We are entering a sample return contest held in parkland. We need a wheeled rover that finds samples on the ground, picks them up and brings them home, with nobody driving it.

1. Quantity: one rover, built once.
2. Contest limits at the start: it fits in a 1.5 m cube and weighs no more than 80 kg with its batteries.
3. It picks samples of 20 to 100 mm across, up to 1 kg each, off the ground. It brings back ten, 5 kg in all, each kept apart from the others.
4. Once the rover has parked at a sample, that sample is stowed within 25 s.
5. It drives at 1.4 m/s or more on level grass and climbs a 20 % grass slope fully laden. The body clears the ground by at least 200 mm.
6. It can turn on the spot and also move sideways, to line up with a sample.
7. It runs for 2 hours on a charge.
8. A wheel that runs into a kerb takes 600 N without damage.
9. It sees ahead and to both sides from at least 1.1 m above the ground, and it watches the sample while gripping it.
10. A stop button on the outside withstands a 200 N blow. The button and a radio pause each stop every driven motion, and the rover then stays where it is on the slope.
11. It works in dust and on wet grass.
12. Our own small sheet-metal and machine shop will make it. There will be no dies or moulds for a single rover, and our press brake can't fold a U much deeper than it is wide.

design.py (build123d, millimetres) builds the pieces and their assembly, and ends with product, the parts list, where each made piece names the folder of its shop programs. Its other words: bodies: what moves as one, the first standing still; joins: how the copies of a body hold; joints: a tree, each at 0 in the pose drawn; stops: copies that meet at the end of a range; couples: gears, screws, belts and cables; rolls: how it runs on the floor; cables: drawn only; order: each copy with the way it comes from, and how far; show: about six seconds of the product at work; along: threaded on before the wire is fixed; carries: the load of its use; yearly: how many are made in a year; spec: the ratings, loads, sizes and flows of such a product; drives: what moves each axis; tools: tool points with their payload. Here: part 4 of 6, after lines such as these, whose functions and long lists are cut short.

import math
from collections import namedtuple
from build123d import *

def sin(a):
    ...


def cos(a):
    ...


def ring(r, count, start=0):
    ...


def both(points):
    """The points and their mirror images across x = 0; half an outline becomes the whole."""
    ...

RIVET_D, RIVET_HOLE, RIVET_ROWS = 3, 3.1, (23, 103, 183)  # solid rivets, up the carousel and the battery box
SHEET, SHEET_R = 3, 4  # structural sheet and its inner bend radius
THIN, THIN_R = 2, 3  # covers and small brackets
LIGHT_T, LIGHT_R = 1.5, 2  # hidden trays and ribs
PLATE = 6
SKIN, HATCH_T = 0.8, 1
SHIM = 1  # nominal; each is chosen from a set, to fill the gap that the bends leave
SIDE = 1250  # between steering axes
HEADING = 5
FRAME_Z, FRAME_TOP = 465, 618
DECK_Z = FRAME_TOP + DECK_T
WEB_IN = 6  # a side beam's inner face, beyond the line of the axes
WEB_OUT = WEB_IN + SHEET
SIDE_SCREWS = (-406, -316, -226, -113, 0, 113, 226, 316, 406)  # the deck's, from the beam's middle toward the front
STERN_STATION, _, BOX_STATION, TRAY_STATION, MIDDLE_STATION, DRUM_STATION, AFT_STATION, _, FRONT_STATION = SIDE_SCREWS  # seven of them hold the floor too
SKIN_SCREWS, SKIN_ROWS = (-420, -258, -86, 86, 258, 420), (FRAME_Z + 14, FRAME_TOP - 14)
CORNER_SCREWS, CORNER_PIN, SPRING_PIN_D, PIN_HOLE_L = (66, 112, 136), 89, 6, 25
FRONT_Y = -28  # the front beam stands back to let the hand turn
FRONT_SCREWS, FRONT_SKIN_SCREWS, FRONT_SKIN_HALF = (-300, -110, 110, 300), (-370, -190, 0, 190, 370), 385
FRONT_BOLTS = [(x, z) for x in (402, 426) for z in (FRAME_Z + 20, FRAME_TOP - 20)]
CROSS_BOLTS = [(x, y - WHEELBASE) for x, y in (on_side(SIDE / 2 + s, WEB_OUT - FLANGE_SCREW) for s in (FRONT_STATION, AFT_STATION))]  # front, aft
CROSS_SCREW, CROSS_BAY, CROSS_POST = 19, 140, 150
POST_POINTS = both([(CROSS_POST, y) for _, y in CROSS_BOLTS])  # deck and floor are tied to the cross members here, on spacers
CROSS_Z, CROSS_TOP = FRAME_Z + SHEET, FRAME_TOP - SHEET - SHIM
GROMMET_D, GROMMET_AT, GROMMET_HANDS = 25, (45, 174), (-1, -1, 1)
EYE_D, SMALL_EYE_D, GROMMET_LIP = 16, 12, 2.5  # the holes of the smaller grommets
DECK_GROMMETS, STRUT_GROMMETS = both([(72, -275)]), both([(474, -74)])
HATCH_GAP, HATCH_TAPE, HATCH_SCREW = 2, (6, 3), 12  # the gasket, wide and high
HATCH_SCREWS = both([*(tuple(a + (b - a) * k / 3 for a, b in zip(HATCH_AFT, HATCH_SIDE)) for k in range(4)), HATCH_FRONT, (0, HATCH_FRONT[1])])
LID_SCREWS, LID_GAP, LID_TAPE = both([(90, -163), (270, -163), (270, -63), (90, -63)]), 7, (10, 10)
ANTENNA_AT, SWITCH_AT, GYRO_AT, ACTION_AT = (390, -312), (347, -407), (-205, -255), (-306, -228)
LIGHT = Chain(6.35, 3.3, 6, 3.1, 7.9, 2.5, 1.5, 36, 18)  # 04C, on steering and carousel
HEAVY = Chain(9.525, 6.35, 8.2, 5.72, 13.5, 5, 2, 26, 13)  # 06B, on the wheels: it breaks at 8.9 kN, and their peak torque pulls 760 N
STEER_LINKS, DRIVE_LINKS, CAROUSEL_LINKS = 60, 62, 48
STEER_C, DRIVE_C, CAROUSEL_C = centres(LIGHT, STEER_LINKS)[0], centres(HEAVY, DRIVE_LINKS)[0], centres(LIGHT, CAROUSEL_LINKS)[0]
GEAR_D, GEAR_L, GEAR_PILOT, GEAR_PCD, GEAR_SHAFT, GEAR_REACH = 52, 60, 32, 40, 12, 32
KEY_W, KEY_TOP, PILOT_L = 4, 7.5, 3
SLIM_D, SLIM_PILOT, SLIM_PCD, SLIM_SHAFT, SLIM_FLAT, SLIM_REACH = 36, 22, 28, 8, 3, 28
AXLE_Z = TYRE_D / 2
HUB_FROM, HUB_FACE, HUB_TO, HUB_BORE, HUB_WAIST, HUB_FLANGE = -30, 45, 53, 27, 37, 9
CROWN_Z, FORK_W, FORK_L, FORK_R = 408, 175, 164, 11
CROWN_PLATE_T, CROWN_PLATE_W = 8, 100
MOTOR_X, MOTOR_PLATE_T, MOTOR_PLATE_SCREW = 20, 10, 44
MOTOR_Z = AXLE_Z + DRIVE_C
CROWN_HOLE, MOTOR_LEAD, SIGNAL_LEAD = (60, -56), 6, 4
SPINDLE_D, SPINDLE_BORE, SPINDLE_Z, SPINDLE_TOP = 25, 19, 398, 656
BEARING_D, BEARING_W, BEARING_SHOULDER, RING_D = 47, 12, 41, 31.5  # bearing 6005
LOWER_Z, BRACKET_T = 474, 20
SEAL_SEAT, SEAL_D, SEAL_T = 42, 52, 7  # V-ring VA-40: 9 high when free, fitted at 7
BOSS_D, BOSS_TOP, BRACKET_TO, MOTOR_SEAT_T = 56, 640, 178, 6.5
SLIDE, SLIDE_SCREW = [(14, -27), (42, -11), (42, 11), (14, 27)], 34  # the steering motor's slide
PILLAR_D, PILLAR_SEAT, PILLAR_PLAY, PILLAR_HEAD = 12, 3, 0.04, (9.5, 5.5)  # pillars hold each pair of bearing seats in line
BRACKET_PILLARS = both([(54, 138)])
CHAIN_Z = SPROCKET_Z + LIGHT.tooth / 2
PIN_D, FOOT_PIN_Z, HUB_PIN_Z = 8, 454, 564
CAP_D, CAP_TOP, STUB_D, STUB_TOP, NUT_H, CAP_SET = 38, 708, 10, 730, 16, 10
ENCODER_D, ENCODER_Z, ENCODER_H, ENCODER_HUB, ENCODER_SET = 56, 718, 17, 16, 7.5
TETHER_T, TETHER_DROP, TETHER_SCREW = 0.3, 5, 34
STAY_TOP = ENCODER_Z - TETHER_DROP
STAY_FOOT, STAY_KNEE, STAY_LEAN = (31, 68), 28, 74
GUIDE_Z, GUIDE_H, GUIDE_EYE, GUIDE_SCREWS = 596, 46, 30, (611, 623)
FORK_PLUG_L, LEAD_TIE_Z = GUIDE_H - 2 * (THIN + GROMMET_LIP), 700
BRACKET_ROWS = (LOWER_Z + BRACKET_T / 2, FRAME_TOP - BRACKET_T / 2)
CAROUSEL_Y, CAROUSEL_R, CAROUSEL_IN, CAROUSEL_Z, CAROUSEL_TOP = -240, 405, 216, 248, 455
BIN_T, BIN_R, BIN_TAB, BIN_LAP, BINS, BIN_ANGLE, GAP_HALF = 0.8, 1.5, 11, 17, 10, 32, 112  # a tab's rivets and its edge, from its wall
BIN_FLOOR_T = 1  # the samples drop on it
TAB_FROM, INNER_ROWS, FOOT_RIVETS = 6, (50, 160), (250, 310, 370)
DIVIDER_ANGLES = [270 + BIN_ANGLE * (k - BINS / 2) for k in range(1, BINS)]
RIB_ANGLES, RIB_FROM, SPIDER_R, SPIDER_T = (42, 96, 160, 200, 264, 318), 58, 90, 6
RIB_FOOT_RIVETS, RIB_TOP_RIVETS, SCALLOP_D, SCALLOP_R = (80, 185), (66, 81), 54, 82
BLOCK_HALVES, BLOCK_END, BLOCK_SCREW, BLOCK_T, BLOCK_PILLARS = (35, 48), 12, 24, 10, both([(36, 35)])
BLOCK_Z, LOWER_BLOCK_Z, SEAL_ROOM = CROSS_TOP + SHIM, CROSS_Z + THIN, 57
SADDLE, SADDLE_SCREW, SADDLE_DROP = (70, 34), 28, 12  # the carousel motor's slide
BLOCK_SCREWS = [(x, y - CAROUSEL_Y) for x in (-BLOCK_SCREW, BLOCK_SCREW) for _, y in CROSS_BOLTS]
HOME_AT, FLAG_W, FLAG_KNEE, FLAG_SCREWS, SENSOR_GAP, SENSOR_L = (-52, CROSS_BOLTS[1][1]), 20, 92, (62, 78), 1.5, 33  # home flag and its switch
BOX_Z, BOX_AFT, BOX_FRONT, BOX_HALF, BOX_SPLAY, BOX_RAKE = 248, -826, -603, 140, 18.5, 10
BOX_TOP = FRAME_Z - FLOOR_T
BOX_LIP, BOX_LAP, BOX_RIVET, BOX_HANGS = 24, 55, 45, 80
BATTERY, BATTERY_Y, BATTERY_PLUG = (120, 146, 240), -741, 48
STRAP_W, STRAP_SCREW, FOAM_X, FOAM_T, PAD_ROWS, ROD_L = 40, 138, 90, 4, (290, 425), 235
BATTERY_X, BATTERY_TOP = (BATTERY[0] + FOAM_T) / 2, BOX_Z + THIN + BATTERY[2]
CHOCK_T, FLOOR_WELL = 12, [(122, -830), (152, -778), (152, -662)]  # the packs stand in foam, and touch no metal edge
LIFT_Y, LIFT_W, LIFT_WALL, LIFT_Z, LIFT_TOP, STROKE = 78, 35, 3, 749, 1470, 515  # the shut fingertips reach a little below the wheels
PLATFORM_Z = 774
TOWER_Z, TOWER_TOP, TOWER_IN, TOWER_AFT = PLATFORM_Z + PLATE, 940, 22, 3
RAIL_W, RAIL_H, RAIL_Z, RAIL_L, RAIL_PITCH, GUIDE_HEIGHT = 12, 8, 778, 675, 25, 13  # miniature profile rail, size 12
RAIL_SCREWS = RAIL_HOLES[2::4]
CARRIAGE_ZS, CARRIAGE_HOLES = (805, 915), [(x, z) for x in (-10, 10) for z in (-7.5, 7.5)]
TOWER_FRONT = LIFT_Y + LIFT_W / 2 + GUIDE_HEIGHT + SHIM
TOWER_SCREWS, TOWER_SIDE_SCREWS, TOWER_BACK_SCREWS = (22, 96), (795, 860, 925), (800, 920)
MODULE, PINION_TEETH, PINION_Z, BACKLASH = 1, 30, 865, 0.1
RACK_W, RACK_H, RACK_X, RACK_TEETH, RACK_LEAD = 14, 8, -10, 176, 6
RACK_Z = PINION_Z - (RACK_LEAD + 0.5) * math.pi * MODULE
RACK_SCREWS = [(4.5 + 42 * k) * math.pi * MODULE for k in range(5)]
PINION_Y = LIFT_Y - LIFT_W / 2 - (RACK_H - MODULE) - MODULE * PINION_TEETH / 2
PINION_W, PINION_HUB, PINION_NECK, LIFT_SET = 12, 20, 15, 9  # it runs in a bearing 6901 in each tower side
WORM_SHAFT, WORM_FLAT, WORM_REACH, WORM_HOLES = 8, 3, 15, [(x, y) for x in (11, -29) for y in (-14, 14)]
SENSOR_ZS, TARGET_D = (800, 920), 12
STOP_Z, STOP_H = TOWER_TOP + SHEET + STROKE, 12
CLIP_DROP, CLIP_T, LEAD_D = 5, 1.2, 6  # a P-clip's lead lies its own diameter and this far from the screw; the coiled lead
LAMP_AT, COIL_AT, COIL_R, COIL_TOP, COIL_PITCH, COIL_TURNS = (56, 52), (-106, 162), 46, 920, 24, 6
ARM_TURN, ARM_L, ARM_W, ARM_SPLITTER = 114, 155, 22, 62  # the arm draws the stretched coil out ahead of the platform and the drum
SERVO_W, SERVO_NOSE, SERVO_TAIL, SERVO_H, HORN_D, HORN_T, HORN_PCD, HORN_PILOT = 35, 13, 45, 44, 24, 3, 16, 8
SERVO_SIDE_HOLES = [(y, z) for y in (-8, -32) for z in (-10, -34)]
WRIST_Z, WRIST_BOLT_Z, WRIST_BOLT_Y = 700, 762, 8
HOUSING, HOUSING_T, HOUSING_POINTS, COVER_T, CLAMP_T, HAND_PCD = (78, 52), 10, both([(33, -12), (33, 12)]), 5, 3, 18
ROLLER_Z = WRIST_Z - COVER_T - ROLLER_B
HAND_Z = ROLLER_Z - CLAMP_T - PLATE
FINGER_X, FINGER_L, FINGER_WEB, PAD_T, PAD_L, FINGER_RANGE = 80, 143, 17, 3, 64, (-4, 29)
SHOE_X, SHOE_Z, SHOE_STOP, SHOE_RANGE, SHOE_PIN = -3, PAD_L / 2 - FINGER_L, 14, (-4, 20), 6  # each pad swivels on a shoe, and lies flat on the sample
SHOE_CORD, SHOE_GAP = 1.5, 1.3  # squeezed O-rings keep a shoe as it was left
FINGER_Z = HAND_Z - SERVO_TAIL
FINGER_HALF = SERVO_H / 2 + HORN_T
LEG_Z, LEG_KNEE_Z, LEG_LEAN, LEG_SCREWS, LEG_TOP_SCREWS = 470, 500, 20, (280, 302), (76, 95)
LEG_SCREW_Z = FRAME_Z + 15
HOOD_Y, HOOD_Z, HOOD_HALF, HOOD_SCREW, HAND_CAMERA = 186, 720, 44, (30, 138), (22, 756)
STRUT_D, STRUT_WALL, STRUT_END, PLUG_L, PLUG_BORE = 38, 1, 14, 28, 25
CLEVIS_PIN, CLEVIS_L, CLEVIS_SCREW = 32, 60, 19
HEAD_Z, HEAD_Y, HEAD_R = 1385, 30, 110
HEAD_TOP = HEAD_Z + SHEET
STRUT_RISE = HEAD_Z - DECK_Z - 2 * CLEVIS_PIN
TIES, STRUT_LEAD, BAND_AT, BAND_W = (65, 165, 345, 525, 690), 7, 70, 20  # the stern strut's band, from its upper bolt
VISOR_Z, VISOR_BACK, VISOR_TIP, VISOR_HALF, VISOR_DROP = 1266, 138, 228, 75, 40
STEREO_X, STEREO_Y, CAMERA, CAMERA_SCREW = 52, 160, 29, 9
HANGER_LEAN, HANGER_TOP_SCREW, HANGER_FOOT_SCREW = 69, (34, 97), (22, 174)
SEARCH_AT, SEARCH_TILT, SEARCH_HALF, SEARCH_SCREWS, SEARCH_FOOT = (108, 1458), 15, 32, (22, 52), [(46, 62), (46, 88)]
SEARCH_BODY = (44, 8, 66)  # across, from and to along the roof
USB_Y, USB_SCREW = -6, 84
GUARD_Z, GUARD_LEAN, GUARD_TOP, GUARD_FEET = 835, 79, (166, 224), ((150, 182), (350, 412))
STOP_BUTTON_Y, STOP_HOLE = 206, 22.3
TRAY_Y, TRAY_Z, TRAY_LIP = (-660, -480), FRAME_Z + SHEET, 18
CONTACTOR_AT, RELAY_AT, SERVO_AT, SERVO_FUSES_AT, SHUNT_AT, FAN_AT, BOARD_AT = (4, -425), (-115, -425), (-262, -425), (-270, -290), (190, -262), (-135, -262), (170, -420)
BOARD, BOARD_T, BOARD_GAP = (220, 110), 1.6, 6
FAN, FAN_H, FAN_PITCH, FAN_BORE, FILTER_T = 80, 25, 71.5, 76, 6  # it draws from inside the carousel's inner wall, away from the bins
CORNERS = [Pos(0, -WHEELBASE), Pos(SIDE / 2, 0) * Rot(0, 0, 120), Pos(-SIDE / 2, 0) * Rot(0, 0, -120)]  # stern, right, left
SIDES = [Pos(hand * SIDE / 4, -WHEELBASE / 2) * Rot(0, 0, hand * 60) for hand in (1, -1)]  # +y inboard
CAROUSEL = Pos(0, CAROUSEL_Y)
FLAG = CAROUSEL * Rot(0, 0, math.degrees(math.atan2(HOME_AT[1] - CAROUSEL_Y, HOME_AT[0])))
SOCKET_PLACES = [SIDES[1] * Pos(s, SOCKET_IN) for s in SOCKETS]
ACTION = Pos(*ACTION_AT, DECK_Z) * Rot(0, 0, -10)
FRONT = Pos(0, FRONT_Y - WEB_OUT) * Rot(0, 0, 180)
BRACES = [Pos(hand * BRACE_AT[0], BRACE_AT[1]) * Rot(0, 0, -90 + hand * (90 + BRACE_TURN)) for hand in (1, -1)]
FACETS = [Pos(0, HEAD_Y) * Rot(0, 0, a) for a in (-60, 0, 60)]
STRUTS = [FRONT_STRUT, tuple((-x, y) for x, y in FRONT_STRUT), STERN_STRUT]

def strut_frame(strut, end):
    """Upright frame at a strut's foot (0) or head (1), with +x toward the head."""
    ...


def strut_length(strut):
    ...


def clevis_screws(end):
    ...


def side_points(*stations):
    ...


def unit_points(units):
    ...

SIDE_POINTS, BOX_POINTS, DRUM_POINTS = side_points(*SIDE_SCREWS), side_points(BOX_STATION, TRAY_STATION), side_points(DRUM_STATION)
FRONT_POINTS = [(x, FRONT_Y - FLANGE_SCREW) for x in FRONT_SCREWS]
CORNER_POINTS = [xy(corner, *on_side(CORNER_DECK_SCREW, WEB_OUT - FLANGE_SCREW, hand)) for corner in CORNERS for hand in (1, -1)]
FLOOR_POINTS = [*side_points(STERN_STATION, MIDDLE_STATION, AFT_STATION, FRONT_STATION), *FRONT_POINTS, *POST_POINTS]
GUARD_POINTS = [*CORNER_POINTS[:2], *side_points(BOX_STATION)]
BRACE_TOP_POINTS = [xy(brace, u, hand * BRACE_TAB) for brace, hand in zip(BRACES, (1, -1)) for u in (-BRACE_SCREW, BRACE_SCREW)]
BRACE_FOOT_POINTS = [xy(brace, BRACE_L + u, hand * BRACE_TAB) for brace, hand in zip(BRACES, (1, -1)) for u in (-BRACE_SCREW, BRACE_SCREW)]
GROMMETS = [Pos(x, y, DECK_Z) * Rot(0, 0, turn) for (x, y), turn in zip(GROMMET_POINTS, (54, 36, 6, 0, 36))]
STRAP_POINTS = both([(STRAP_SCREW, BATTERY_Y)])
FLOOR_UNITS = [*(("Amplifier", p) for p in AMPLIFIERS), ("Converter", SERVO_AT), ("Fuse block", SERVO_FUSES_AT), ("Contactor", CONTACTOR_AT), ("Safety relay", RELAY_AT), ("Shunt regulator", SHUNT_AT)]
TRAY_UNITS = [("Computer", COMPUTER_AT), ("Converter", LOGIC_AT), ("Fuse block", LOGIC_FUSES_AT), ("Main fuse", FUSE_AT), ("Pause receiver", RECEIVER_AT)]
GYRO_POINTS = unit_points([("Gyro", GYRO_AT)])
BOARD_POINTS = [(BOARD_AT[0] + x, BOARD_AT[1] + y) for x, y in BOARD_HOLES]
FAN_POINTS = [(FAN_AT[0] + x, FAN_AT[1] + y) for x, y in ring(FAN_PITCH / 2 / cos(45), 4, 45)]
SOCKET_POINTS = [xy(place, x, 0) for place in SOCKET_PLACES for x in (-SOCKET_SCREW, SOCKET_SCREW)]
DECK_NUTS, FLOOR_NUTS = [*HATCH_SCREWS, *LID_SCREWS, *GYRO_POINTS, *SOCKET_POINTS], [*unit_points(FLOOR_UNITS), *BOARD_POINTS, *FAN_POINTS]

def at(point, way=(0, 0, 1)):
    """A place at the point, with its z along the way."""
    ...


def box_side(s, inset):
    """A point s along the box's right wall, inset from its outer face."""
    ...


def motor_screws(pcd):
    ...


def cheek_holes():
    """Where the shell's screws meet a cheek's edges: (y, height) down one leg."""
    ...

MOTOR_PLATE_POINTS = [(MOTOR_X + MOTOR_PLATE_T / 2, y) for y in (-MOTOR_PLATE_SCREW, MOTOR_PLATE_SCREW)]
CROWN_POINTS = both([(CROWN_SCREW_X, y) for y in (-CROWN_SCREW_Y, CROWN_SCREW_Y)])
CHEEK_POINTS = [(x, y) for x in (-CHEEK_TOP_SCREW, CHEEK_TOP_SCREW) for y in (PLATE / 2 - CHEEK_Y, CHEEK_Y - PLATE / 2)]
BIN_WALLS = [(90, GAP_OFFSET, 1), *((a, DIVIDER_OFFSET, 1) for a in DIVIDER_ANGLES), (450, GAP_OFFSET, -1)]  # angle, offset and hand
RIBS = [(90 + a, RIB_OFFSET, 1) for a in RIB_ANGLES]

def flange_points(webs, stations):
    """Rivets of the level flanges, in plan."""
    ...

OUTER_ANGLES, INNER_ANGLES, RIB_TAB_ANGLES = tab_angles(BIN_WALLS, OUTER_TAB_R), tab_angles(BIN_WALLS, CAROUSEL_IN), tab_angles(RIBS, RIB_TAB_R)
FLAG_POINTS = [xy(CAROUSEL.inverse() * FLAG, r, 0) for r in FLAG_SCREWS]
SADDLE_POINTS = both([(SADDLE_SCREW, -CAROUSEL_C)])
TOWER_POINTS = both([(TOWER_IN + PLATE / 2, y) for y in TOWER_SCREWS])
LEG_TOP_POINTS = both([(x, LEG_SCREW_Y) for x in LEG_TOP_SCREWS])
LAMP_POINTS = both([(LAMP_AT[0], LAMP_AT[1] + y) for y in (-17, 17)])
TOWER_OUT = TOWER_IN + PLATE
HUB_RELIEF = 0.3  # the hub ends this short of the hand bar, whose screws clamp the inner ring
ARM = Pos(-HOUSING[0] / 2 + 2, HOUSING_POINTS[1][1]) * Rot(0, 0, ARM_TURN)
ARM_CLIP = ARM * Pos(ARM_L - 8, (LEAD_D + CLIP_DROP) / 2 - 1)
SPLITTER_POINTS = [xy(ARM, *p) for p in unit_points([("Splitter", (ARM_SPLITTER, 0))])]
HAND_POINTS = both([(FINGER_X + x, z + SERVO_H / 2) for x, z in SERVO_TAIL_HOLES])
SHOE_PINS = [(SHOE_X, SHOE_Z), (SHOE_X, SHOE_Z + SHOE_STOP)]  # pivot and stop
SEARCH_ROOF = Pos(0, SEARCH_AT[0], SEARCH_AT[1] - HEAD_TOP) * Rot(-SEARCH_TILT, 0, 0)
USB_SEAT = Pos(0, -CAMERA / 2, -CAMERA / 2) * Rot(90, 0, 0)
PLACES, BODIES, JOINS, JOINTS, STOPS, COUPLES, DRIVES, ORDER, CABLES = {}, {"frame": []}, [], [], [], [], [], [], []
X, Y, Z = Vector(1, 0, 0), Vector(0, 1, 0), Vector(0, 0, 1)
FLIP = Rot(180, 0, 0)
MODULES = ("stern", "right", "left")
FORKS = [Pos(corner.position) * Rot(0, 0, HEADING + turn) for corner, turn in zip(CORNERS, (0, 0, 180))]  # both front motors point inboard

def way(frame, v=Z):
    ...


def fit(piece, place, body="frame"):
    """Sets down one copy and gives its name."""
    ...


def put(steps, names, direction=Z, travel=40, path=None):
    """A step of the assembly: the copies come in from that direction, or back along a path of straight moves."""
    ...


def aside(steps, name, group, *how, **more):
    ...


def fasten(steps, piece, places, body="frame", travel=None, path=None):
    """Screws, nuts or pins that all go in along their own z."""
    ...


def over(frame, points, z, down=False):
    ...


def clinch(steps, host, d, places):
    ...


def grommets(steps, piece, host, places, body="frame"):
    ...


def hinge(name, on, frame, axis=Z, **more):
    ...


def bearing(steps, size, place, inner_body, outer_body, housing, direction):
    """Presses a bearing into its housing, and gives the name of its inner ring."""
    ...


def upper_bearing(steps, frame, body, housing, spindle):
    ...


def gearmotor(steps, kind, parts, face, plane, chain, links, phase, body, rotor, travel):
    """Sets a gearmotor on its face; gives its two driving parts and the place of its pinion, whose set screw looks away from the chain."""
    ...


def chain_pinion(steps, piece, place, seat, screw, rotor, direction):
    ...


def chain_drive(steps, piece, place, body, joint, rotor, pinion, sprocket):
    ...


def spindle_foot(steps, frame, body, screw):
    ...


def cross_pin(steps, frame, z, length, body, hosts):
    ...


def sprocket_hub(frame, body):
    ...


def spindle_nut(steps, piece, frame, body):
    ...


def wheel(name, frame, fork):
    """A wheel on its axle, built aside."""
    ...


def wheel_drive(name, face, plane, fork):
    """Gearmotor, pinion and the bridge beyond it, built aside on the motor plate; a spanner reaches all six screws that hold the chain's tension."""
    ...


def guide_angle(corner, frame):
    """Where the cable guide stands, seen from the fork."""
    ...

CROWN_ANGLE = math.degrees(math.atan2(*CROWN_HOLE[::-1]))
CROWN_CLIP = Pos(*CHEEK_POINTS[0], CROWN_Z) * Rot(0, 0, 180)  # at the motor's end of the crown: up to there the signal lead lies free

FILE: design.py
def wheel_module(name, corner, frame, hand):
    """Fork, wheel and steering column of one corner, built and tested on the bench."""
    steps, fork, side, top = [], f"{name} steering", way(frame, X), CROWN_Z - SHEET
    axle = frame * Pos(0, 0, AXLE_Z) * Rot(0, 90, 0)
    middle = round(guide_angle(corner, frame) - CROWN_ANGLE)  # a whole turn, half of it to each side of where the leads hang straight
    hinge(fork, "frame", corner * Pos(0, 0, LOWER_Z), range=[middle - 180, middle + 180])
    hinge(f"{name} wheel", fork, Pos(axle.position) * Rot(0, 0, HEADING), -X)
    # Fork and wheel drive
    put(steps, fit("Crown plate", frame * Pos(0, 0, top - CROWN_PLATE_T), fork))
    shell = put(steps, fit("Fork chain side", frame * Pos(0, 0, top), fork))
    grommets(steps, "Small grommet", shell, over(frame, [CROWN_HOLE], CROWN_Z), fork)
    plane = axle * Pos(0, 0, HUB_FACE + HEAVY.tooth / 2) * Rot(0, 0, 180)
    group, rotor, pinion = wheel_drive(name, frame * Location(Plane((MOTOR_X, 0, MOTOR_Z), x_dir=Y, z_dir=X)), plane, fork)
    aside(steps, f"{name} drive", group, -side, 170)
    fasten(steps, "Button screw M5x20", over(frame, MOTOR_PLATE_POINTS, CROWN_Z), fork)
    put(steps, fit("Fork motor side", frame * Pos(0, 0, top), fork), -side, 90)
    fasten(steps, "Button screw M5x12", over(frame, CROWN_POINTS, CROWN_Z), fork)
    foot = spindle_foot(steps, frame, fork, "Cap screw M5x16")
    for turn in (0, 180):
        half = frame * Rot(0, 0, turn)
        put(steps, fit("Fork cheek", half * Pos(0, 0, top), fork), way(half, -Y), 70)
    fasten(steps, "Button screw M3x10", over(frame, CHEEK_POINTS[1:], CROWN_Z), fork)
    fasten(steps, "Small P-clip", [frame * CROWN_CLIP], fork, 10)
    fasten(steps, "Button screw M3x12", [frame * CROWN_CLIP * Pos(0, 0, 2 * CLIP_T)], fork)
    for leg in (1, -1):
        fasten(steps, "Button screw M3x10", [frame * at((leg * FORK_W / 2, y, z), X * leg) for y, z in both(cheek_holes())], fork)
    group, sprocket = wheel(name, axle, fork)
    aside(steps, f"{name} wheel", group, -Z, 200)
    for leg in (1, -1):
        fasten(steps, "Button screw M8x16", [frame * at((leg * FORK_W / 2, 0, AXLE_Z), X * leg)], fork)
    chain_drive(steps, "Drive chain", plane, fork, f"{name} wheel", rotor, pinion, sprocket)
    # Column
    spindle = put(steps, fit("Spindle", frame * Pos(0, 0, SPINDLE_Z), fork), Z, 85)
    cross_pin(steps, frame, FOOT_PIN_Z, 45, fork, (foot, spindle))
    JOINS.append([put(steps, fit("Face seal", frame * Pos(0, 0, LOWER_Z - SEAL_T), fork), Z, 195), foot, "press"])
    group = []
    lower = put(group, fit("Lower bracket", corner * Pos(0, 0, LOWER_Z)))
    bearing(group, 6005, corner * Pos(0, 0, LOWER_Z), fork, "frame", lower, -Z)
    put(group, [fit("Bracket pillar", place) for place in over(corner, BRACKET_PILLARS, LOWER_Z + BRACKET_T - PILLAR_SEAT)])
    fasten(group, "Cap screw M5x20", over(corner, BRACKET_PILLARS, LOWER_Z + PILLAR_HEAD[1], True))
    aside(steps, f"{name} lower bracket", group, Z, 190)
    put(steps, fit("Column sleeve", frame * Pos(0, 0, LOWER_Z + BEARING_W), fork), Z, 180)
    group, hub, sprocket = sprocket_hub(frame, fork)
    aside(steps, f"{name} sprocket", group, Z, 115)
    cross_pin(steps, frame, HUB_PIN_Z, 40, fork, (hub, spindle))
    group, rotor, motor = [], f"{name} steering pinion", []
    upper = put(group, fit("Upper bracket", corner * Pos(0, 0, FRAME_TOP - BRACKET_T)))
    upper_bearing(group, corner, fork, upper, spindle)
    face, plane = corner * Pos(0, STEER_C, FRAME_TOP - MOTOR_SEAT_T) * FLIP, corner * Pos(0, 0, CHAIN_Z) * Rot(0, 0, 90) * FLIP
    put(motor, fit("Motor slide", face * Pos(0, 0, PLATE) * FLIP))
    by, place = gearmotor(motor, "Steering", ("gearhead", "motor flange", "motor", "motor cap"), face, plane, LIGHT, STEER_LINKS, -HEADING, "frame", rotor, 40)
    fasten(motor, "Button screw M5x12", over(face, motor_screws(GEAR_PCD), PLATE))
    pinion = chain_pinion(motor, "Pinion", place, KEY_TOP, 5, rotor, -Z)
    DRIVES.append({"joint": fork, "by": by, "rated": 11, "peak": 22, "speed": 100})
    aside(group, f"{name} steering motor", motor, -Z, 205)
    fasten(group, "Washer M5", over(corner, both([(SLIDE_SCREW, STEER_C)]), FRAME_TOP), travel=5)
    fasten(group, "Cap screw M5x16", over(corner, both([(SLIDE_SCREW, STEER_C)]), FRAME_TOP + 1))
    aside(steps, f"{name} upper bracket", group, Z, 85)
    fasten(steps, "Cap screw M5x20", over(corner, BRACKET_PILLARS, FRAME_TOP - PILLAR_HEAD[1]))
    spindle_nut(steps, "Column cap", frame, fork)
    chain_drive(steps, "Steering chain", plane, "frame", fork, rotor, pinion, sprocket)
    group, place, screws = [], corner * Pos(0, 0, CAP_TOP) * Rot(0, 0, -90), both([(TETHER_SCREW, 0)])
    clinch(group, put(group, fit("Encoder stay", corner * Pos(0, 0, FRAME_TOP))), 3, over(corner, screws, STAY_TOP - THIN, True))
    aside(steps, f"{name} stay", group, Z, 120)
    fasten(steps, "Button screw M4x10", over(corner, both([STAY_FOOT]), FRAME_TOP + THIN))
    put(steps, [*(fit(f"Encoder {part}", corner * Pos(0, 0, ENCODER_Z)) for part in ("case", "tether")), fit("Encoder hub", place, fork)])
    fasten(steps, "Set screw M4x5", [place * at((STUB_D / 2 + 5, 0, ENCODER_SET), X)], fork)
    fasten(steps, "Button screw M3x6", over(corner, screws, STAY_TOP + TETHER_T))
    guide = put(steps, fit("Cable guide", corner * Pos(0, -BOSS_D / 2, GUIDE_Z)), way(corner, -Y))
    fasten(steps, "Button screw M3x8", [corner * at((0, -BOSS_D / 2 - THIN, z), -Y) for z in GUIDE_SCREWS])
    eye = corner * Pos(0, -BOSS_D / 2 - GUIDE_EYE) * Rot(0, 0, 90 - 90 * hand)
    for z, down in ((GUIDE_Z + GUIDE_H, False), (GUIDE_Z, True)):
        grommets(steps, "Eye grommet", guide, over(eye, [(0, 0)], z, down))
    put(steps, fit("Fork plug", eye * Pos(0, 0, GUIDE_Z + THIN + GROMMET_LIP)), way(corner, -Y), 25)
    steps.append({"put": [fit("Lead tie", eye * Pos(0, 0, LEAD_TIE_Z))], "in_place": "tied"})
    return steps, (lower, upper)


def beam(piece, frame, upper, lower):
    """A beam with its clinch nuts, built aside; lower: the nuts' places by their size."""
    steps = []
    name = put(steps, fit(piece, frame * Pos(0, 0, FRAME_Z)))
    for d, points in lower.items():
        clinch(steps, name, d, over(Pos(), points, FRAME_Z + SHEET))
    clinch(steps, name, 4, over(Pos(), upper, FRAME_TOP - SHEET, True))
    return steps, name


def bolt_corner(frame, hand, web, brackets):
    """Screws one end of a beam or a cheek to a module's brackets, and pins it."""
    def places(stations, out):
        return [frame * at((hand * (SIDE / 2 - s), -out, z), -Y) for s in stations for z in BRACKET_ROWS]
    fasten(ORDER, "Button screw M5x12", places(CORNER_SCREWS, WEB_OUT))
    for pin, bracket in zip(fasten(ORDER, "Spring pin 6x14", places([CORNER_PIN], WEB_OUT - 14)), brackets):
        JOINS.extend([[pin, bracket, "press"], [pin, web, "press"]])


def cross_members(direction):
    """Slides both members and the carousel's lower block into the right beam."""
    for piece, (x, y), turn in zip(("Front cross member", "Aft cross member"), CROSS_BOLTS, (180, 0)):
        steps = []
        member = put(steps, fit(piece, Pos(0, y) * Rot(0, 0, turn) * Pos(0, -CROSS_SCREW, FRAME_Z)))
        clinch(steps, member, 4, over(Pos(), both([(x, y), (CROSS_POST, y)]), CROSS_Z + THIN))
        clinch(steps, member, 4, over(Pos(), both([(x, y), (CROSS_POST, y)]), CROSS_TOP - THIN, True))
        clinch(steps, member, 5, over(Pos(), both([(BLOCK_SCREW, y)]), CROSS_TOP - THIN, True))
        aside(ORDER, piece.lower(), steps, direction, 60)
    steps = []
    block = put(steps, fit("Lower block", CAROUSEL * Pos(0, 0, LOWER_BLOCK_Z)))
    bearing(steps, 6005, CAROUSEL * Pos(0, 0, LOWER_Z), "carousel", "frame", block, -Z)
    put(steps, [fit("Block pillar", place) for place in over(CAROUSEL, BLOCK_PILLARS, LOWER_BLOCK_Z + BLOCK_T - PILLAR_SEAT)])
    fasten(steps, "Button screw M5x16", over(CAROUSEL, BLOCK_PILLARS, LOWER_BLOCK_Z, True))
    aside(ORDER, "lower block", steps, path=(Z * 6, X * -620))
    fasten(ORDER, "Button screw M5x12", over(CAROUSEL, BLOCK_SCREWS, CROSS_Z, True))


def build_chassis():
    modules = [wheel_module(*row) for row in zip(MODULES, CORNERS, FORKS, GROMMET_HANDS)]
    aside(ORDER, "stern module", modules[0][0], Z, 50)
    for k, (side, hand) in enumerate(zip(SIDES, (1, -1)), 1):
        def own(*stations):
            return [p for p in side_points(*stations) if p[0] * hand > 0]
        steps, web = beam("Side beam", side, own(*(s for s in SIDE_SCREWS if s not in (AFT_STATION, FRONT_STATION))), {4: own(STERN_STATION), 5: own(BOX_STATION, DRUM_STATION)})
        aside(ORDER, f"{MODULES[k]} beam", steps, way(side, -Y), 60)
        bolt_corner(side, -hand, web, modules[0][1])
        aside(ORDER, f"{MODULES[k]} module", modules[k][0], way(side, Y) + way(side, X) * hand * 2, 150)
        bolt_corner(side, hand, web, modules[k][1])
        if hand > 0:
            cross_members(way(side, Y))
    for hand in (1, -1):
        put(ORDER, [fit("Shim M4", Pos(hand * x, y, CROSS_TOP)) for x, y in CROSS_BOLTS], X * -hand, 30)
    steps, web = beam("Front beam", FRONT, FRONT_POINTS + clevis_screws(0)[:4], {4: FRONT_POINTS})
    clinch(steps, web, 4, [at((x, FRONT_Y - SHEET, z), -Y) for x, z in both([(x, LEG_SCREW_Z) for x in LEG_SCREWS])])
    front, bolts = Rot(0, 0, 180), both(FRONT_BOLTS)
    for k, turn in ((1, 0), (2, 180)):
        cheek = put(ORDER, fit("Front cheek", Pos(0, WEB_IN + SHEET / 2, FRAME_Z) * Rot(0, 0, turn)), Y)
        bolt_corner(front, 2 * k - 3, cheek, modules[k][1])
    aside(ORDER, "front beam", steps, Z, 200)
    for direction in (Z, -Z):
        put(ORDER, [fit("Front spacer", at((x, FRONT_Y, z), Y)) for x, z in bolts if (z > CHAIN_Z) == (direction == Z)], direction)
    fasten(ORDER, "Cap screw M6x50", [at((x, WEB_OUT, z), Y) for x, z in bolts])
    fasten(ORDER, "Lock nut M6", [at((x, FRONT_Y - SHEET, z), -Y) for x, z in bolts], travel=12, path=(-Y * 40, Z * 160))


def drum(frame, body):
    """Rivets up the bins and their core."""
    steps, base, plate = [], frame * Pos(0, 0, CAROUSEL_Z + BIN_FLOOR_T), CROWN_Z - SPIDER_T

    def wall_rivets(piece, r, angles, rows):
        for a in angles:
            fasten(steps, piece, [base * Rot(0, 0, a) * at((r, 0, z), X) for z in rows], body)
    put(steps, fit("Carousel floor", frame * Pos(0, 0, CAROUSEL_Z), body))
    put(steps, [fit("Carousel rib", base * Rot(0, 0, a), body) for a, _, _ in RIBS], Z, 215)
    fasten(steps, "Rivet 3x2.5", over(base, flange_points(RIBS, RIB_FOOT_RIVETS), LIGHT_T), body)
    put(steps, fit("Carousel plate", frame * Pos(0, 0, plate), body), Z, 60)
    fasten(steps, "Rivet 3x7.5", over(frame, flange_points(RIBS, RIB_TOP_RIVETS), CROWN_Z), body)
    put(steps, fit("Inner wall", base, body), Z, 215)
    wall_rivets("Rivet 3x2.5", CAROUSEL_IN, RIB_TAB_ANGLES, INNER_ROWS)
    for piece, (a, _, _) in zip(("Gap wall", *["Divider"] * len(DIVIDER_ANGLES), "Right gap wall"), BIN_WALLS):
        place = base * Rot(0, 0, a)
        put(steps, fit(piece, place, body), way(place, X), 60)
    fasten(steps, "Floor rivet 3x2", over(base, flange_points(BIN_WALLS, FOOT_RIVETS), BIN_T), body)
    wall_rivets("Short rivet 3x2", CAROUSEL_IN + BIN_T, INNER_ANGLES, INNER_ROWS)
    put(steps, fit("Outer wall", base, body), Z, 215)
    wall_rivets("Rivet 3x2", CAROUSEL_R, OUTER_ANGLES, RIVET_ROWS)
    put(steps, fit("Home flag", FLAG * Pos(0, 0, CROWN_Z), body))
    fasten(steps, "Button screw M3x8", over(frame, FLAG_POINTS, CROWN_Z + THIN), body)
    return steps


def build_floor():
    steps, top = [], TRAY_Z + LIGHT_T
    tray = put(steps, fit("Tray", Pos(0, 0, TRAY_Z)))
    clinch(steps, tray, 3, over(Pos(), unit_points(TRAY_UNITS), TRAY_Z, True))
    for d, station in ((4, MIDDLE_STATION), (5, TRAY_STATION)):
        clinch(steps, tray, d, over(Pos(), side_points(station), top))
    aside(ORDER, "tray", steps, path=(Z * 5, Y * 70, Z * 170))
    home = Pos(*HOME_AT, CROSS_Z)
    put(ORDER, fit("Proximity switch", Pos(*HOME_AT, CAROUSEL_TOP + SENSOR_GAP)), -Z)
    fasten(ORDER, "Thin nut M8", [home * FLIP], travel=10)
    fasten(ORDER, "Thin nut M8", [home * Pos(0, 0, THIN)], travel=25)
    steps = []
    clinch(steps, put(steps, fit("Floor", Pos(0, 0, BOX_TOP))), 3, over(Pos(), FLOOR_NUTS, BOX_TOP, True))
    put(steps, [fit("Post spacer", place) for place in over(Pos(), POST_POINTS, FRAME_Z)])
    aside(ORDER, "floor", steps, -Z, 30)
    fasten(ORDER, "Button screw M4x12", over(Pos(), FLOOR_POINTS, BOX_TOP, True))
    fasten(ORDER, "Button screw M5x10", over(Pos(), DRUM_POINTS, BOX_TOP, True))


def build_carousel():
    """Hangs the drum under the floor on its spindle."""
    frame, body, rotor = CAROUSEL, "carousel", "carousel pinion"
    hinge(body, "frame", frame * Pos(0, 0, LOWER_Z))
    steps = drum(frame, body)
    foot = spindle_foot(steps, frame, body, "Cap screw M5x12")
    spindle = put(steps, fit("Spindle", frame * Pos(0, 0, SPINDLE_Z), body), Z, 85)
    cross_pin(steps, frame, FOOT_PIN_Z, 45, body, (foot, spindle))
    JOINS.append([put(steps, fit("Face seal", frame * Pos(0, 0, LOWER_Z - SEAL_T), body), Z, 195), foot, "press"])
    aside(ORDER, "drum", steps, -Z, 215)
    put(ORDER, fit("Column sleeve", frame * Pos(0, 0, LOWER_Z + BEARING_W), body), Z, 180)
    steps, hub, sprocket = sprocket_hub(frame, body)
    aside(ORDER, "carousel sprocket", steps, Z, 115)
    cross_pin(ORDER, frame, HUB_PIN_Z, 40, body, (hub, spindle))
    steps, motor, top = [], [], frame * Pos(0, -CAROUSEL_C, BLOCK_Z + BLOCK_T)
    block = put(steps, fit("Upper block", frame * Pos(0, 0, BLOCK_Z)))
    upper_bearing(steps, frame, body, block, spindle)
    face, plane = frame * Pos(0, -CAROUSEL_C, BLOCK_Z - SADDLE_DROP) * FLIP, frame * Pos(0, 0, CHAIN_Z) * Rot(0, 0, -90) * FLIP
    put(motor, fit("Motor saddle", face * Pos(0, 0, PLATE) * FLIP))
    by, place = gearmotor(motor, "Carousel", ("gearhead", "motor", "brake", "encoder"), face, plane, LIGHT, CAROUSEL_LINKS, 0, "frame", rotor, 45)
    fasten(motor, "Cap screw M3x12", over(face, motor_screws(SLIM_PCD), PLATE))
    pinion = chain_pinion(motor, "Carousel pinion", place * FLIP, SLIM_FLAT, 10, rotor, -Z)
    DRIVES.append({"joint": body, "by": by, "rated": 5, "peak": 9, "speed": 60, "brake": True})
    aside(steps, "carousel motor", motor, -Z, 165)
    put(steps, fit("Saddle cover", top), Z, 140)
    fasten(steps, "Button screw M4x20", over(frame, SADDLE_POINTS, BLOCK_Z + BLOCK_T + THIN))
    JOINS.append([put(steps, fit("Motor seal", top * Pos(0, 0, THIN + 1)), Z, 135), by[0], "press"])
    put(ORDER, [fit("Shim M5", place) for place in over(frame, BLOCK_SCREWS, CROSS_TOP)])
    aside(ORDER, "upper block", steps, Z, 85)
    fasten(ORDER, "Button screw M5x16", over(frame, BLOCK_PILLARS + BLOCK_SCREWS, BLOCK_Z + BLOCK_T))
    spindle_nut(ORDER, "Carousel nut", frame, body)
    chain_drive(ORDER, "Carousel chain", plane, "frame", body, rotor, pinion, sprocket)


def battery_box():
    """The packs are strapped into their box on the bench, and changed with it."""
    steps, bottom = [], BOX_Z + THIN
    box = put(steps, fit("Battery box", Pos(0, 0, BOX_Z)))
    clinch(steps, box, 5, over(Pos(), STRAP_POINTS, BOX_Z, True))
    front = put(steps, fit("Box front", Pos(0, 0, bottom)), Y, 70)
    JOINS.append([front, box, "weld"])
    put(steps, fit("Box stern", Pos(0, 0, BOX_Z)), -Y, 110)
    x, y = box_side(BOX_RIVET, -THIN)
    for hand in (1, -1):
        fasten(steps, "Rivet 3x4", [at((hand * x, y, BOX_Z + z), (hand * cos(BOX_SPLAY), -sin(BOX_SPLAY), 0)) for z in RIVET_ROWS])
    chocks = put(steps, [fit("Battery chock", place) for place in (Pos(0, 0, bottom), Pos(0, 0, bottom + CHOCK_T) * Rot(0, 180, 0))], Z, 230)
    pads = put(steps, [fit("Foam pad", at((x, BATTERY_Y + BATTERY[1] / 2 + FOAM_T, z), Y)) for x in (-BATTERY_X, BATTERY_X) for z in PAD_ROWS], -Y, 20)
    JOINS.extend([*([chock, box, "glue"] for chock in chocks), *([pad, front, "glue"] for pad in pads)])
    pack = put(steps, fit("Battery", Pos(BATTERY_X, BATTERY_Y, bottom)), Z, 230)
    JOINS.extend([pad, pack, "glue"] for pad in put(steps, [fit("Foam pad", at((FOAM_T / 2, BATTERY_Y, z), X)) for z in PAD_ROWS], -X, 20))
    put(steps, fit("Battery", Pos(-BATTERY_X, BATTERY_Y, bottom)), Z, 230)
    fasten(steps, "Tie rod M5x235", over(Pos(), STRAP_POINTS, BOX_Z - 4 + ROD_L), travel=20)
    group = []
    strap = put(group, fit("Battery strap", Pos(0, BATTERY_Y, FRAME_Z)))
    JOINS.extend([pad, strap, "glue"] for pad in put(group, [fit("Foam pad", place) for place in over(Pos(), both([(FOAM_X, BATTERY_Y)]), BATTERY_TOP + FOAM_T)], -Z))
    aside(steps, "battery strap", group, Z, 50)
    fasten(steps, "Lock nut M5", over(Pos(), STRAP_POINTS, FRAME_Z + THIN), travel=15)
    return steps


def build_electrics():
    aside(ORDER, "battery box", battery_box(), -Z, 60)
    fasten(ORDER, "Button screw M5x12", over(Pos(), BOX_POINTS, BOX_TOP - THIN, True))
    for units, z in ((FLOOR_UNITS, FRAME_Z), (TRAY_UNITS, TRAY_Z + LIGHT_T)):
        put(ORDER, [fit(name, Pos(x, y, z)) for name, (x, y) in units], Z, 170)
        fasten(ORDER, "Button screw M3x6" if units is TRAY_UNITS else "Button screw M3x8", over(Pos(), unit_points(units), z + 3))
    put(ORDER, fit("Fan filter", Pos(*FAN_AT, FRAME_Z)), Z, 170)
    put(ORDER, fit("Fan", Pos(*FAN_AT, FRAME_Z + FILTER_T + FAN_H) * FLIP), Z, 170)
    fasten(ORDER, "Cap screw M3x35", over(Pos(), FAN_POINTS, FRAME_Z + FILTER_T + FAN_H))
    put(ORDER, [fit("Board spacer", place) for place in over(Pos(), BOARD_POINTS, FRAME_Z)], Z, 170)
    put(ORDER, fit("Power board", Pos(*BOARD_AT, FRAME_Z + BOARD_GAP)), Z, 170)
    fasten(ORDER, "Button screw M3x12", over(Pos(), BOARD_POINTS, FRAME_Z + BOARD_GAP + BOARD_T))


def build_deck():
    steps = []
    deck = put(steps, fit("Deck", Pos(0, 0, FRAME_TOP)))
    clinch(steps, deck, 4, over(Pos(), BRACE_FOOT_POINTS + clevis_screws(0)[4:], FRAME_TOP, True))
    clinch(steps, deck, 3, over(Pos(), DECK_NUTS, FRAME_TOP, True))
    grommets(steps, "Grommet", deck, GROMMETS)
    grommets(steps, "Strut grommet", deck, over(Pos(), STRUT_GROMMETS, DECK_Z))
    put(steps, fit("Main switch", Pos(*SWITCH_AT, FRAME_TOP)), -Z, 35)
    put(steps, fit("Antenna", Pos(*ANTENNA_AT, DECK_Z)), Z, 15)
    fasten(steps, "Panel nut M12", [Pos(*SWITCH_AT, DECK_Z)], travel=35)
    fasten(steps, "Panel nut M6", [Pos(*ANTENNA_AT, FRAME_TOP) * FLIP], travel=10)
    put(steps, [fit(piece, place * Pos(0, 0, DECK_Z)) for piece, place in zip(("Charge socket", "Network socket"), SOCKET_PLACES)])
    fasten(steps, "Button screw M3x6", over(Pos(), SOCKET_POINTS, DECK_Z + 2))
    put(ORDER, [fit("Shim M4", place) for place in over(Pos(), POST_POINTS, CROSS_TOP)])
    put(ORDER, [fit("Post spacer", place) for place in over(Pos(), POST_POINTS, CROSS_TOP + SHIM)])
    aside(ORDER, "deck", steps, Z, 200)
    seals = put(ORDER, [fit("Block collar", CAROUSEL * Pos(0, 0, DECK_Z)), *(fit(piece, Pos(0, 0, DECK_Z)) for piece in ("Hatch gasket", "Lid gasket"))], Z, 150)
    JOINS.extend([seal, deck, "glue"] for seal in seals)
    fasten(ORDER, "Button screw M4x12", over(Pos(), [p for p in SIDE_POINTS + FRONT_POINTS + CORNER_POINTS + POST_POINTS if p not in GUARD_POINTS], DECK_Z))
    for piece, frame, screws in (("Side skin", SIDES[0], SKIN_SCREWS), ("Side skin", SIDES[1], SKIN_SCREWS), ("Front skin", FRONT, FRONT_SKIN_SCREWS)):
        put(ORDER, fit(piece, frame * Pos(0, 0, FRAME_Z)), way(frame, -Y))
        fasten(ORDER, "Button screw M3x6", [frame * at((x, -WEB_OUT - SKIN, z), -Y) for x in screws for z in SKIN_ROWS])
    put(ORDER, [fit("Hatch spacer", place) for place in over(Pos(), HATCH_SCREWS, DECK_Z)])
    put(ORDER, fit("Hatch", Pos(0, 0, DECK_Z + HATCH_GAP)))
    fasten(ORDER, "Button screw M3x8", over(Pos(), HATCH_SCREWS, DECK_Z + HATCH_GAP + HATCH_T))
    put(ORDER, [fit("Lid spacer", place) for place in over(Pos(), LID_SCREWS, DECK_Z)])
    put(ORDER, fit("Vent lid", Pos(0, 0, DECK_Z + LID_GAP)))
    fasten(ORDER, "Button screw M3x14", over(Pos(), LID_SCREWS, DECK_Z + LID_GAP + LIGHT_T))
    put(ORDER, fit("Gyro", Pos(*GYRO_AT, DECK_Z)))
    fasten(ORDER, "Button screw M3x8", over(Pos(), GYRO_POINTS, DECK_Z + 3))
    JOINS.append([put(ORDER, [fit("Action camera mount", ACTION), fit("Action camera", ACTION)])[0], deck, "glue"])  # on its adhesive pad


def servo(steps, name, place, on, direction, travel, **joint):
    """Sets a bus servo whose output turns the body of that name."""
    hinge(name, on, place, **joint)
    return put(steps, [fit("Servo case", place, on), fit("Servo output", place, name)], direction, travel)


def camera(steps, place, direction, screw_z):
    put(steps, [fit("Camera", place), fit("Camera lens", place * at((0, CAMERA / 2, -CAMERA / 2), Y))], direction)
    fasten(steps, "Button screw M3x6", [place * Pos(0, y, screw_z) for y in (-CAMERA_SCREW, CAMERA_SCREW)])
    fasten(steps, "Camera plug", [place * USB_SEAT], travel=20)


LIFT_SERVO = Location(Plane((-TOWER_OUT, PINION_Y, PINION_Z), x_dir=Y, z_dir=X))
WRIST = Pos(0, LIFT_Y, WRIST_Z) * Rot(0, 180, 0)
ON_ARM = Pos(0, LIFT_Y, WRIST_Z + 2 * SHEET)
FINGERS = [Pos(0, LIFT_Y, FINGER_Z) * Rot(0, 0, turn) * Pos(FINGER_X, 0) for turn in (0, 180)]
FINGER_SERVO = Location(Plane((0, SERVO_H / 2, 0), x_dir=X, z_dir=Y))
HAND_CAMERAS = [Location(Plane((x, HOOD_Y, z), x_dir=X, z_dir=Y)) for x, z in both([HAND_CAMERA])]


def tower_side(hand, rotor):
    steps = []
    side = put(steps, fit("Tower side", Pos(hand * (TOWER_IN + PLATE / 2), 0, TOWER_Z)))
    return steps, bearing(steps, 6901, at((hand * TOWER_IN, PINION_Y, PINION_Z), X * hand), rotor, "frame", side, X * hand)


def lift_drive(steps):
    """Both tower sides, with the pinion between them; the worm locks itself, and holds the lift when the power is off."""
    rotor = "lift pinion"
    hinge(rotor, "frame", LIFT_SERVO)
    (left, near), (right, far) = (tower_side(hand, rotor) for hand in (-1, 1))
    by = put(left, [fit("Lift servo case", LIFT_SERVO), fit("Lift servo output", LIFT_SERVO * Rot(0, 0, 180), rotor)], -X, 20)
    fasten(left, "Button screw M4x12", over(LIFT_SERVO, WORM_HOLES, PLATE))
    pinion = put(left, fit("Lift pinion", LIFT_SERVO, rotor), X, 20)
    fasten(left, "Set screw M4x6", [LIFT_SERVO * at((-WORM_FLAT - 6, 0, LIFT_SET), -X)], rotor)
    aside(steps, "left tower side", left, -X, 65)
    aside(steps, "right tower side", right, X, 20)
    JOINS.extend([inner, pinion, "glue"] for inner in (near, far))
    COUPLES.append({"follows": rotor, "drive": "lift", "ratio": math.degrees(2 / MODULE / PINION_TEETH), "between": [pinion, "Rack-1"]})
    DRIVES.append({"joint": "lift", "by": by, "rated": 140, "peak": 420, "speed": 100})


def wrist():
    """Servo, bearing and lead arm, built aside."""
    steps, unit, axis = [], [], Pos(0, LIFT_Y)
    by = servo(steps, "wrist", WRIST, "lift", Z, 20, range=[-90, 90])
    DRIVES.append({"joint": "wrist", "by": by, "rated": 2.4, "peak": 7.1, "speed": 90})
    for piece, hand in (("Wrist plate", 1), ("Left wrist plate", -1)):
        put(steps, fit(piece, axis * Pos(0, 0, WRIST_Z), "lift"), X * hand)
        fasten(steps, "Cap screw M2.5x6", [at((hand * (LIFT_W / 2 + SHEET), LIFT_Y + y, WRIST_Z - z), X * hand) for y, z in SERVO_SIDE_HOLES], "lift")
    put(unit, fit("Wrist housing", axis * Pos(0, 0, WRIST_Z - COVER_T - HOUSING_T), "lift"))
    put(unit, [fit(f"Wrist bearing {part} ring", axis * Pos(0, 0, ROLLER_Z), body) for part, body in (("inner", "wrist"), ("outer", "lift"))])
    put(unit, fit("Wrist hub", axis * Pos(0, 0, HAND_Z + PLATE + HUB_RELIEF), "wrist"))
    put(unit, fit("Wrist cover", axis * Pos(0, 0, WRIST_Z - COVER_T), "lift"))
    aside(steps, "wrist bearing", unit, -Z, 20)
    fasten(steps, "Cap screw M2.5x16", over(axis, ring(HORN_PCD / 2, 4, 45), HAND_Z + PLATE + HUB_RELIEF, True), "wrist")
    fasten(steps, "Cap screw M3x16", over(axis, HOUSING_POINTS[:2], WRIST_Z + SHEET), "lift")
    put(steps, fit("Lead arm", axis * Pos(0, 0, WRIST_Z + SHEET), "lift"), -X)
    fasten(steps, "Cap screw M3x20", over(ON_ARM, HOUSING_POINTS[2:], 0), "lift")
    put(steps, fit("Splitter", ON_ARM * ARM * Pos(ARM_SPLITTER, 0), "lift"))
    fasten(steps, "Button screw M3x6", over(ON_ARM, SPLITTER_POINTS, 3), "lift")
    fasten(steps, "P-clip", [ON_ARM * ARM_CLIP], "lift", 12)
    fasten(steps, "Button screw M4x12", [ON_ARM * ARM_CLIP * Pos(0, 0, 2 * CLIP_T)], "lift")
    fasten(steps, "Lock nut M4", [ON_ARM * ARM_CLIP * Pos(0, 0, -SHEET) * FLIP], "lift", 12)
    return steps

def pad_shoe(name, frame, finger):
    """Shoe, pad, both pins and their O-rings, built aside."""
    steps, pins = [], [frame * at((x, 0, z), Y) for x, z in SHOE_PINS]
    shoe = put(steps, fit("Pad shoe", frame, name))
    pad = frame * Location(Plane((-FINGER_WEB, 0, -FINGER_L), x_dir=-Y, z_dir=-X))
    JOINS.append([put(steps, fit("Finger pad", pad, name), way(pad), 20), shoe, "glue"])
    _, stop = fasten(steps, "Shoe pin", pins, finger, 55)
    rings = [put(steps, fit("Friction ring", pins[0] * Pos(0, 0, hand * (FINGER_HALF - SHOE_GAP / 2)), finger), way(pins[0]) * hand, 5) for hand in (1, -1)]
    hinge(name, finger, frame * Pos(SHOE_X, 0, SHOE_Z), -Y, range=list(SHOE_RANGE), holds_by=[rings[0], shoe])
    STOPS.extend({"joint": name, "at": end, "between": [shoe, stop]} for end in SHOE_RANGE)
    return steps, pins


def build_hand():
    steps, axis = [], Pos(0, LIFT_Y)
    put(steps, fit("Hand bar", axis * Pos(0, 0, HAND_Z), "wrist"))
    for side, frame in zip(("right", "left"), FINGERS):
        name, place = f"{side} finger", frame * FINGER_SERVO
        by = servo(steps, name, place, "wrist", -Z, 20, range=list(FINGER_RANGE))
        DRIVES.append({"joint": name, "by": by, "rated": 2.4, "peak": 7.1, "speed": 60})
        put(steps, fit("Finger", frame, name), -Z)
        for z, down in ((HORN_T + THIN, False), (-SERVO_H - HORN_T - THIN, True)):
            fasten(steps, "Cap screw M2.5x6", over(place, ring(HORN_PCD / 2, 4, 45), z, down), name)
        group, pins = pad_shoe(f"{side} pad", frame, name)
        aside(steps, f"{side} pad", group, -Z, 45)
        for turn in (Rot(), FLIP):
            fasten(steps, "Button screw M3x8", [pin * turn * Pos(0, 0, FINGER_HALF + THIN) for pin in pins], name)
    fasten(steps, "Cap screw M2.5x10", over(axis, HAND_POINTS, HAND_Z + PLATE), "wrist")
    put(ORDER, fit("Wrist ring", axis * Pos(0, 0, HAND_Z + PLATE), "wrist"), -Z, 10)
    aside(ORDER, "hand", steps, path=(-Z * 8, Y * 120))
    fasten(ORDER, "Cap screw M3x12", over(axis, ring(HAND_PCD / 2, 4), HAND_Z, True), "wrist")


def build_picker():
    # Tower and lift tube
    steps, lift, front = [], Pos(0, LIFT_Y), LIFT_Y + LIFT_W / 2
    JOINTS.append({"name": "lift", "type": "slide", "on": "frame", "moves": "lift", "at": [0, LIFT_Y, PINION_Z], "axis": [0, 0, 1], "range": [-STROKE, 0]})
    STOPS.extend([{"joint": "lift", "at": 0, "between": ["Wrist plate-1", "Platform-1"]}, {"joint": "lift", "at": -STROKE, "between": ["Lift stop-1", "Tower top-1"]}])
    put(steps, fit("Lift tube", lift * Pos(0, 0, LIFT_Z), "lift"))
    put(steps, [fit("Rail", Pos(0, front, RAIL_Z), "lift"), *(fit("Carriage", Pos(0, front, z)) for z in CARRIAGE_ZS)], Y)
    fasten(steps, "Cap screw M3x8", [at((0, front + RAIL_H - 4.5, RAIL_Z + z), Y) for z in RAIL_SCREWS], "lift")
    rack = Location(Plane((RACK_X, LIFT_Y - LIFT_W / 2, RACK_Z), x_dir=Z, z_dir=-Y))
    put(steps, fit("Rack", rack, "lift"), -Y)
    fasten(steps, "Cap screw M3x6", over(rack, [(x, 0) for x in RACK_SCREWS], 2.5), "lift")
    put(steps, [fit("Carriage shim", Pos(0, TOWER_FRONT, z) * Rot(90, 0, 0)) for z in CARRIAGE_ZS], Y)
    put(steps, fit("Tower front", Pos(0, TOWER_FRONT, TOWER_Z)), Y)
    fasten(steps, "Button screw M3x10", [at((x, TOWER_FRONT + PLATE, z + dz), Y) for z in CARRIAGE_ZS for x, dz in CARRIAGE_HOLES])
    lift_drive(steps)
    for hand in (1, -1):
        fasten(steps, "Button screw M3x12", [at((hand * TOWER_OUT, TOWER_FRONT + PLATE / 2, z), X * hand) for z in TOWER_SIDE_SCREWS])
    put(steps, fit("Tower back", Pos(0, TOWER_AFT, TOWER_Z)), -Y, 100)
    fasten(steps, "Button screw M3x8", [at((x, TOWER_AFT - LIGHT_T, z), -Y) for x, z in both([(TOWER_IN + PLATE / 2, z) for z in TOWER_BACK_SCREWS])])
    fasten(steps, "Proximity switch", [at((LIFT_W / 2 + SENSOR_GAP, LIFT_Y, z), X) for z in SENSOR_ZS], travel=15)
    fasten(steps, "Thin nut M8", [at((TOWER_IN + PLATE, LIFT_Y, z), X) for z in SENSOR_ZS], travel=30)
    grommets(steps, "Cord grip", put(steps, fit("Tower top", Pos(0, 0, TOWER_TOP)), Z, 540), over(Pos(), [COIL_AT], TOWER_TOP + SHEET))
    fasten(steps, "Button screw M3x10", over(Pos(), TOWER_POINTS, TOWER_TOP + SHEET))
    put(steps, [fit("Lamp", place) for place in over(Pos(), both([LAMP_AT]), TOWER_TOP + SHEET)])
    fasten(steps, "Button screw M3x6", over(Pos(), LAMP_POINTS, TOWER_TOP + SHEET + 3))
    stop = Location(Plane((-LIFT_W / 2, LIFT_Y, STOP_Z + STOP_H / 2), x_dir=Y, z_dir=-X))
    put(steps, fit("Lift stop", stop, "lift"), -X)
    fasten(steps, "Button screw M3x10", over(stop, both([(WRIST_BOLT_Y, 0)]), PLATE), "lift")
    put(steps, fit("Platform", Pos(0, 0, PLATFORM_Z)), -Z)
    fasten(steps, "Button screw M3x12", over(Pos(), TOWER_POINTS, PLATFORM_Z, True))
    group = []
    put(group, fit("Hood", Pos(0, 0, TOWER_Z)))
    for place in HAND_CAMERAS:
        camera(group, place, -Z, THIN)
    aside(steps, "hood", group, Y, 70)
    fasten(steps, "Button screw M3x8", over(Pos(), both([HOOD_SCREW]), TOWER_Z + THIN))
    # Wrist
    put(steps, [fit("Tube spacer", at((LIFT_WALL - LIFT_W / 2, LIFT_Y + y, WRIST_BOLT_Z), X), "lift") for y in (-WRIST_BOLT_Y, WRIST_BOLT_Y)], -Z, 25)
    aside(steps, "wrist", wrist(), -Z, 60)
    for piece, hand in (("Cap screw M4x50", 1), ("Lock nut M4", -1)):
        fasten(steps, piece, [at((hand * (LIFT_W / 2 + SHEET), LIFT_Y + y, WRIST_BOLT_Z), X * hand) for y in (-WRIST_BOLT_Y, WRIST_BOLT_Y)], "lift", 53 if hand > 0 else 12)
    # Legs and braces
    put(steps, [fit(piece, Pos(0, FRONT_Y + SKIN, FRAME_Z)) for piece in ("Right leg", "Left leg")], -Z)
    put(steps, [fit(piece, brace * Pos(0, 0, DECK_Z)) for piece, brace in zip(("Right brace", "Left brace"), BRACES)], -Z)
    fasten(steps, "Button screw M4x10", over(Pos(), LEG_TOP_POINTS + BRACE_TOP_POINTS, PLATFORM_Z - SHEET, True))
    aside(ORDER, "picker", steps, Y + Z, 100)
    fasten(ORDER, "Button screw M4x10", [at((x, FRONT_Y + SKIN + SHEET, z), Y) for x, z in both([(x, LEG_SCREW_Z) for x in LEG_SCREWS])])
    fasten(ORDER, "Button screw M4x10", over(Pos(), BRACE_FOOT_POINTS, DECK_Z + SHEET))


def strut_place(strut):
    """On the lower bolt, with z up the strut and -x its upper side."""
    return strut_frame(strut, 0) * Pos(0, 0, DECK_Z + CLEVIS_PIN) * Rot(0, math.degrees(math.atan2(math.dist(*strut), STRUT_RISE)), 0)


def strut_bolts(end):
    for k, strut in enumerate(STRUTS):
        pin, hand = strut_place(strut) * Pos(0, 0, end * strut_length(strut)), (-1, 1, 1)[k]
        fasten(ORDER, "Cap screw M6x50", [pin * at((0, hand * (STRUT_D / 2 + THIN), 0), Y * hand)])
        fasten(ORDER, "Lock nut M6", [pin * at((0, -hand * (STRUT_D / 2 + THIN), 0), -Y * hand)], travel=10)


def build_tripod():
    put(ORDER, [fit("Clevis", strut_frame(strut, 0) * Pos(0, 0, DECK_Z)) for strut in STRUTS])
    fasten(ORDER, "Button screw M4x12", over(Pos(), clevis_screws(0), DECK_Z + THIN))
    for name, strut in zip(("right", "left", "stern"), STRUTS):
        steps, place = [], strut_place(strut)
        pole = put(steps, fit("Stern strut" if name == "stern" else "Front strut", place))
        for z, hand in ((0, -1), (strut_length(strut), 1)):
            put(steps, fit("Strut plug", place * Pos(0, 0, z)), way(place) * hand, 35)
        for piece, z in [("Strut band", strut_length(strut) - BAND_AT)] if name == "stern" else [("Cable tie", z) for z in TIES]:
            tie = fit(piece, place * Pos(0, 0, z))
            steps.append({"put": [tie], "in_place": "tied"})
            JOINS.append([tie, pole, "tie"])
        aside(ORDER, f"{name} strut", steps, Z, 60)
    strut_bolts(0)
    steps = []
    head = put(steps, fit("Head plate", Pos(0, 0, HEAD_Z)))
    clinch(steps, head, 4, over(Pos(), clevis_screws(1), HEAD_TOP))
    put(steps, [fit("Clevis", strut_frame(strut, 1) * Pos(0, 0, HEAD_Z) * FLIP) for strut in STRUTS], -Z, 90)
    fasten(steps, "Button screw M4x10", over(Pos(), clevis_screws(1), HEAD_Z - THIN, True))
    aside(ORDER, "head", steps, Z, 170)
    strut_bolts(1)
    for k, facet in enumerate(FACETS, 1):
        steps = []
        clinch(steps, put(steps, fit("Visor", facet * Pos(0, 0, VISOR_Z))), 3, over(facet, both([HANGER_FOOT_SCREW]), VISOR_Z, True))
        for x in (-STEREO_X, STEREO_X):
            camera(steps, facet * Pos(x, STEREO_Y, VISOR_Z), -Z, THIN)
        put(steps, fit("Hanger", facet * Pos(0, 0, HEAD_TOP)))
        fasten(steps, "Button screw M3x6", over(facet, both([HANGER_FOOT_SCREW]), VISOR_Z + 2 * THIN))
        aside(ORDER, f"stereo head {k}", steps, way(facet, Y), 80)
        fasten(ORDER, "Button screw M3x6", over(facet, both([HANGER_TOP_SCREW]), HEAD_TOP + THIN))
    steps, roof = [], Pos(0, 0, HEAD_TOP) * SEARCH_ROOF
    put(steps, fit("Search bracket", Pos(0, 0, HEAD_TOP)))
    put(steps, [fit("Search camera", roof), fit("Search lens", roof * at((0, SEARCH_BODY[2], -SEARCH_BODY[0] / 2), Y))], way(roof, Y), 80)
    fasten(steps, "Button screw M3x6", over(roof, [(0, y) for y in SEARCH_SCREWS], THIN))
    aside(ORDER, "search camera", steps, Z, 100)
    fasten(ORDER, "Button screw M3x6", over(Pos(), both(SEARCH_FOOT), HEAD_TOP + THIN))
    put(ORDER, fit("USB hub", Pos(0, USB_Y, HEAD_TOP)))
    fasten(ORDER, "Cap screw M3x20", over(Pos(), both([(USB_SCREW, USB_Y)]), HEAD_TOP + 17))
    steps, button = [], CORNERS[0] * Pos(0, STOP_BUTTON_Y, GUARD_Z + SHEET)
    put(steps, fit("Stern guard", CORNERS[0] * Pos(0, 0, DECK_Z)))
    put(steps, [fit("Stop button body", button), fit("Stop button head", button, "stop button")])
    put(steps, fit("Stop button nut", button), -Z, 15)
    put(steps, fit("Stop button contacts", button), -Z, 15)
    JOINTS.append({"name": "stop button", "type": "slide", "on": "frame", "moves": "stop button", "at": list(button.position), "axis": [0, 0, -1], "range": [0, 5]})
    aside(ORDER, "stern guard", steps, Z, 120)
    fasten(ORDER, "Button screw M4x16", over(Pos(), GUARD_POINTS, DECK_Z + SHEET))


build_chassis()
build_floor()
build_carousel()
build_electrics()
build_deck()
build_picker()
build_hand()
build_tripod()
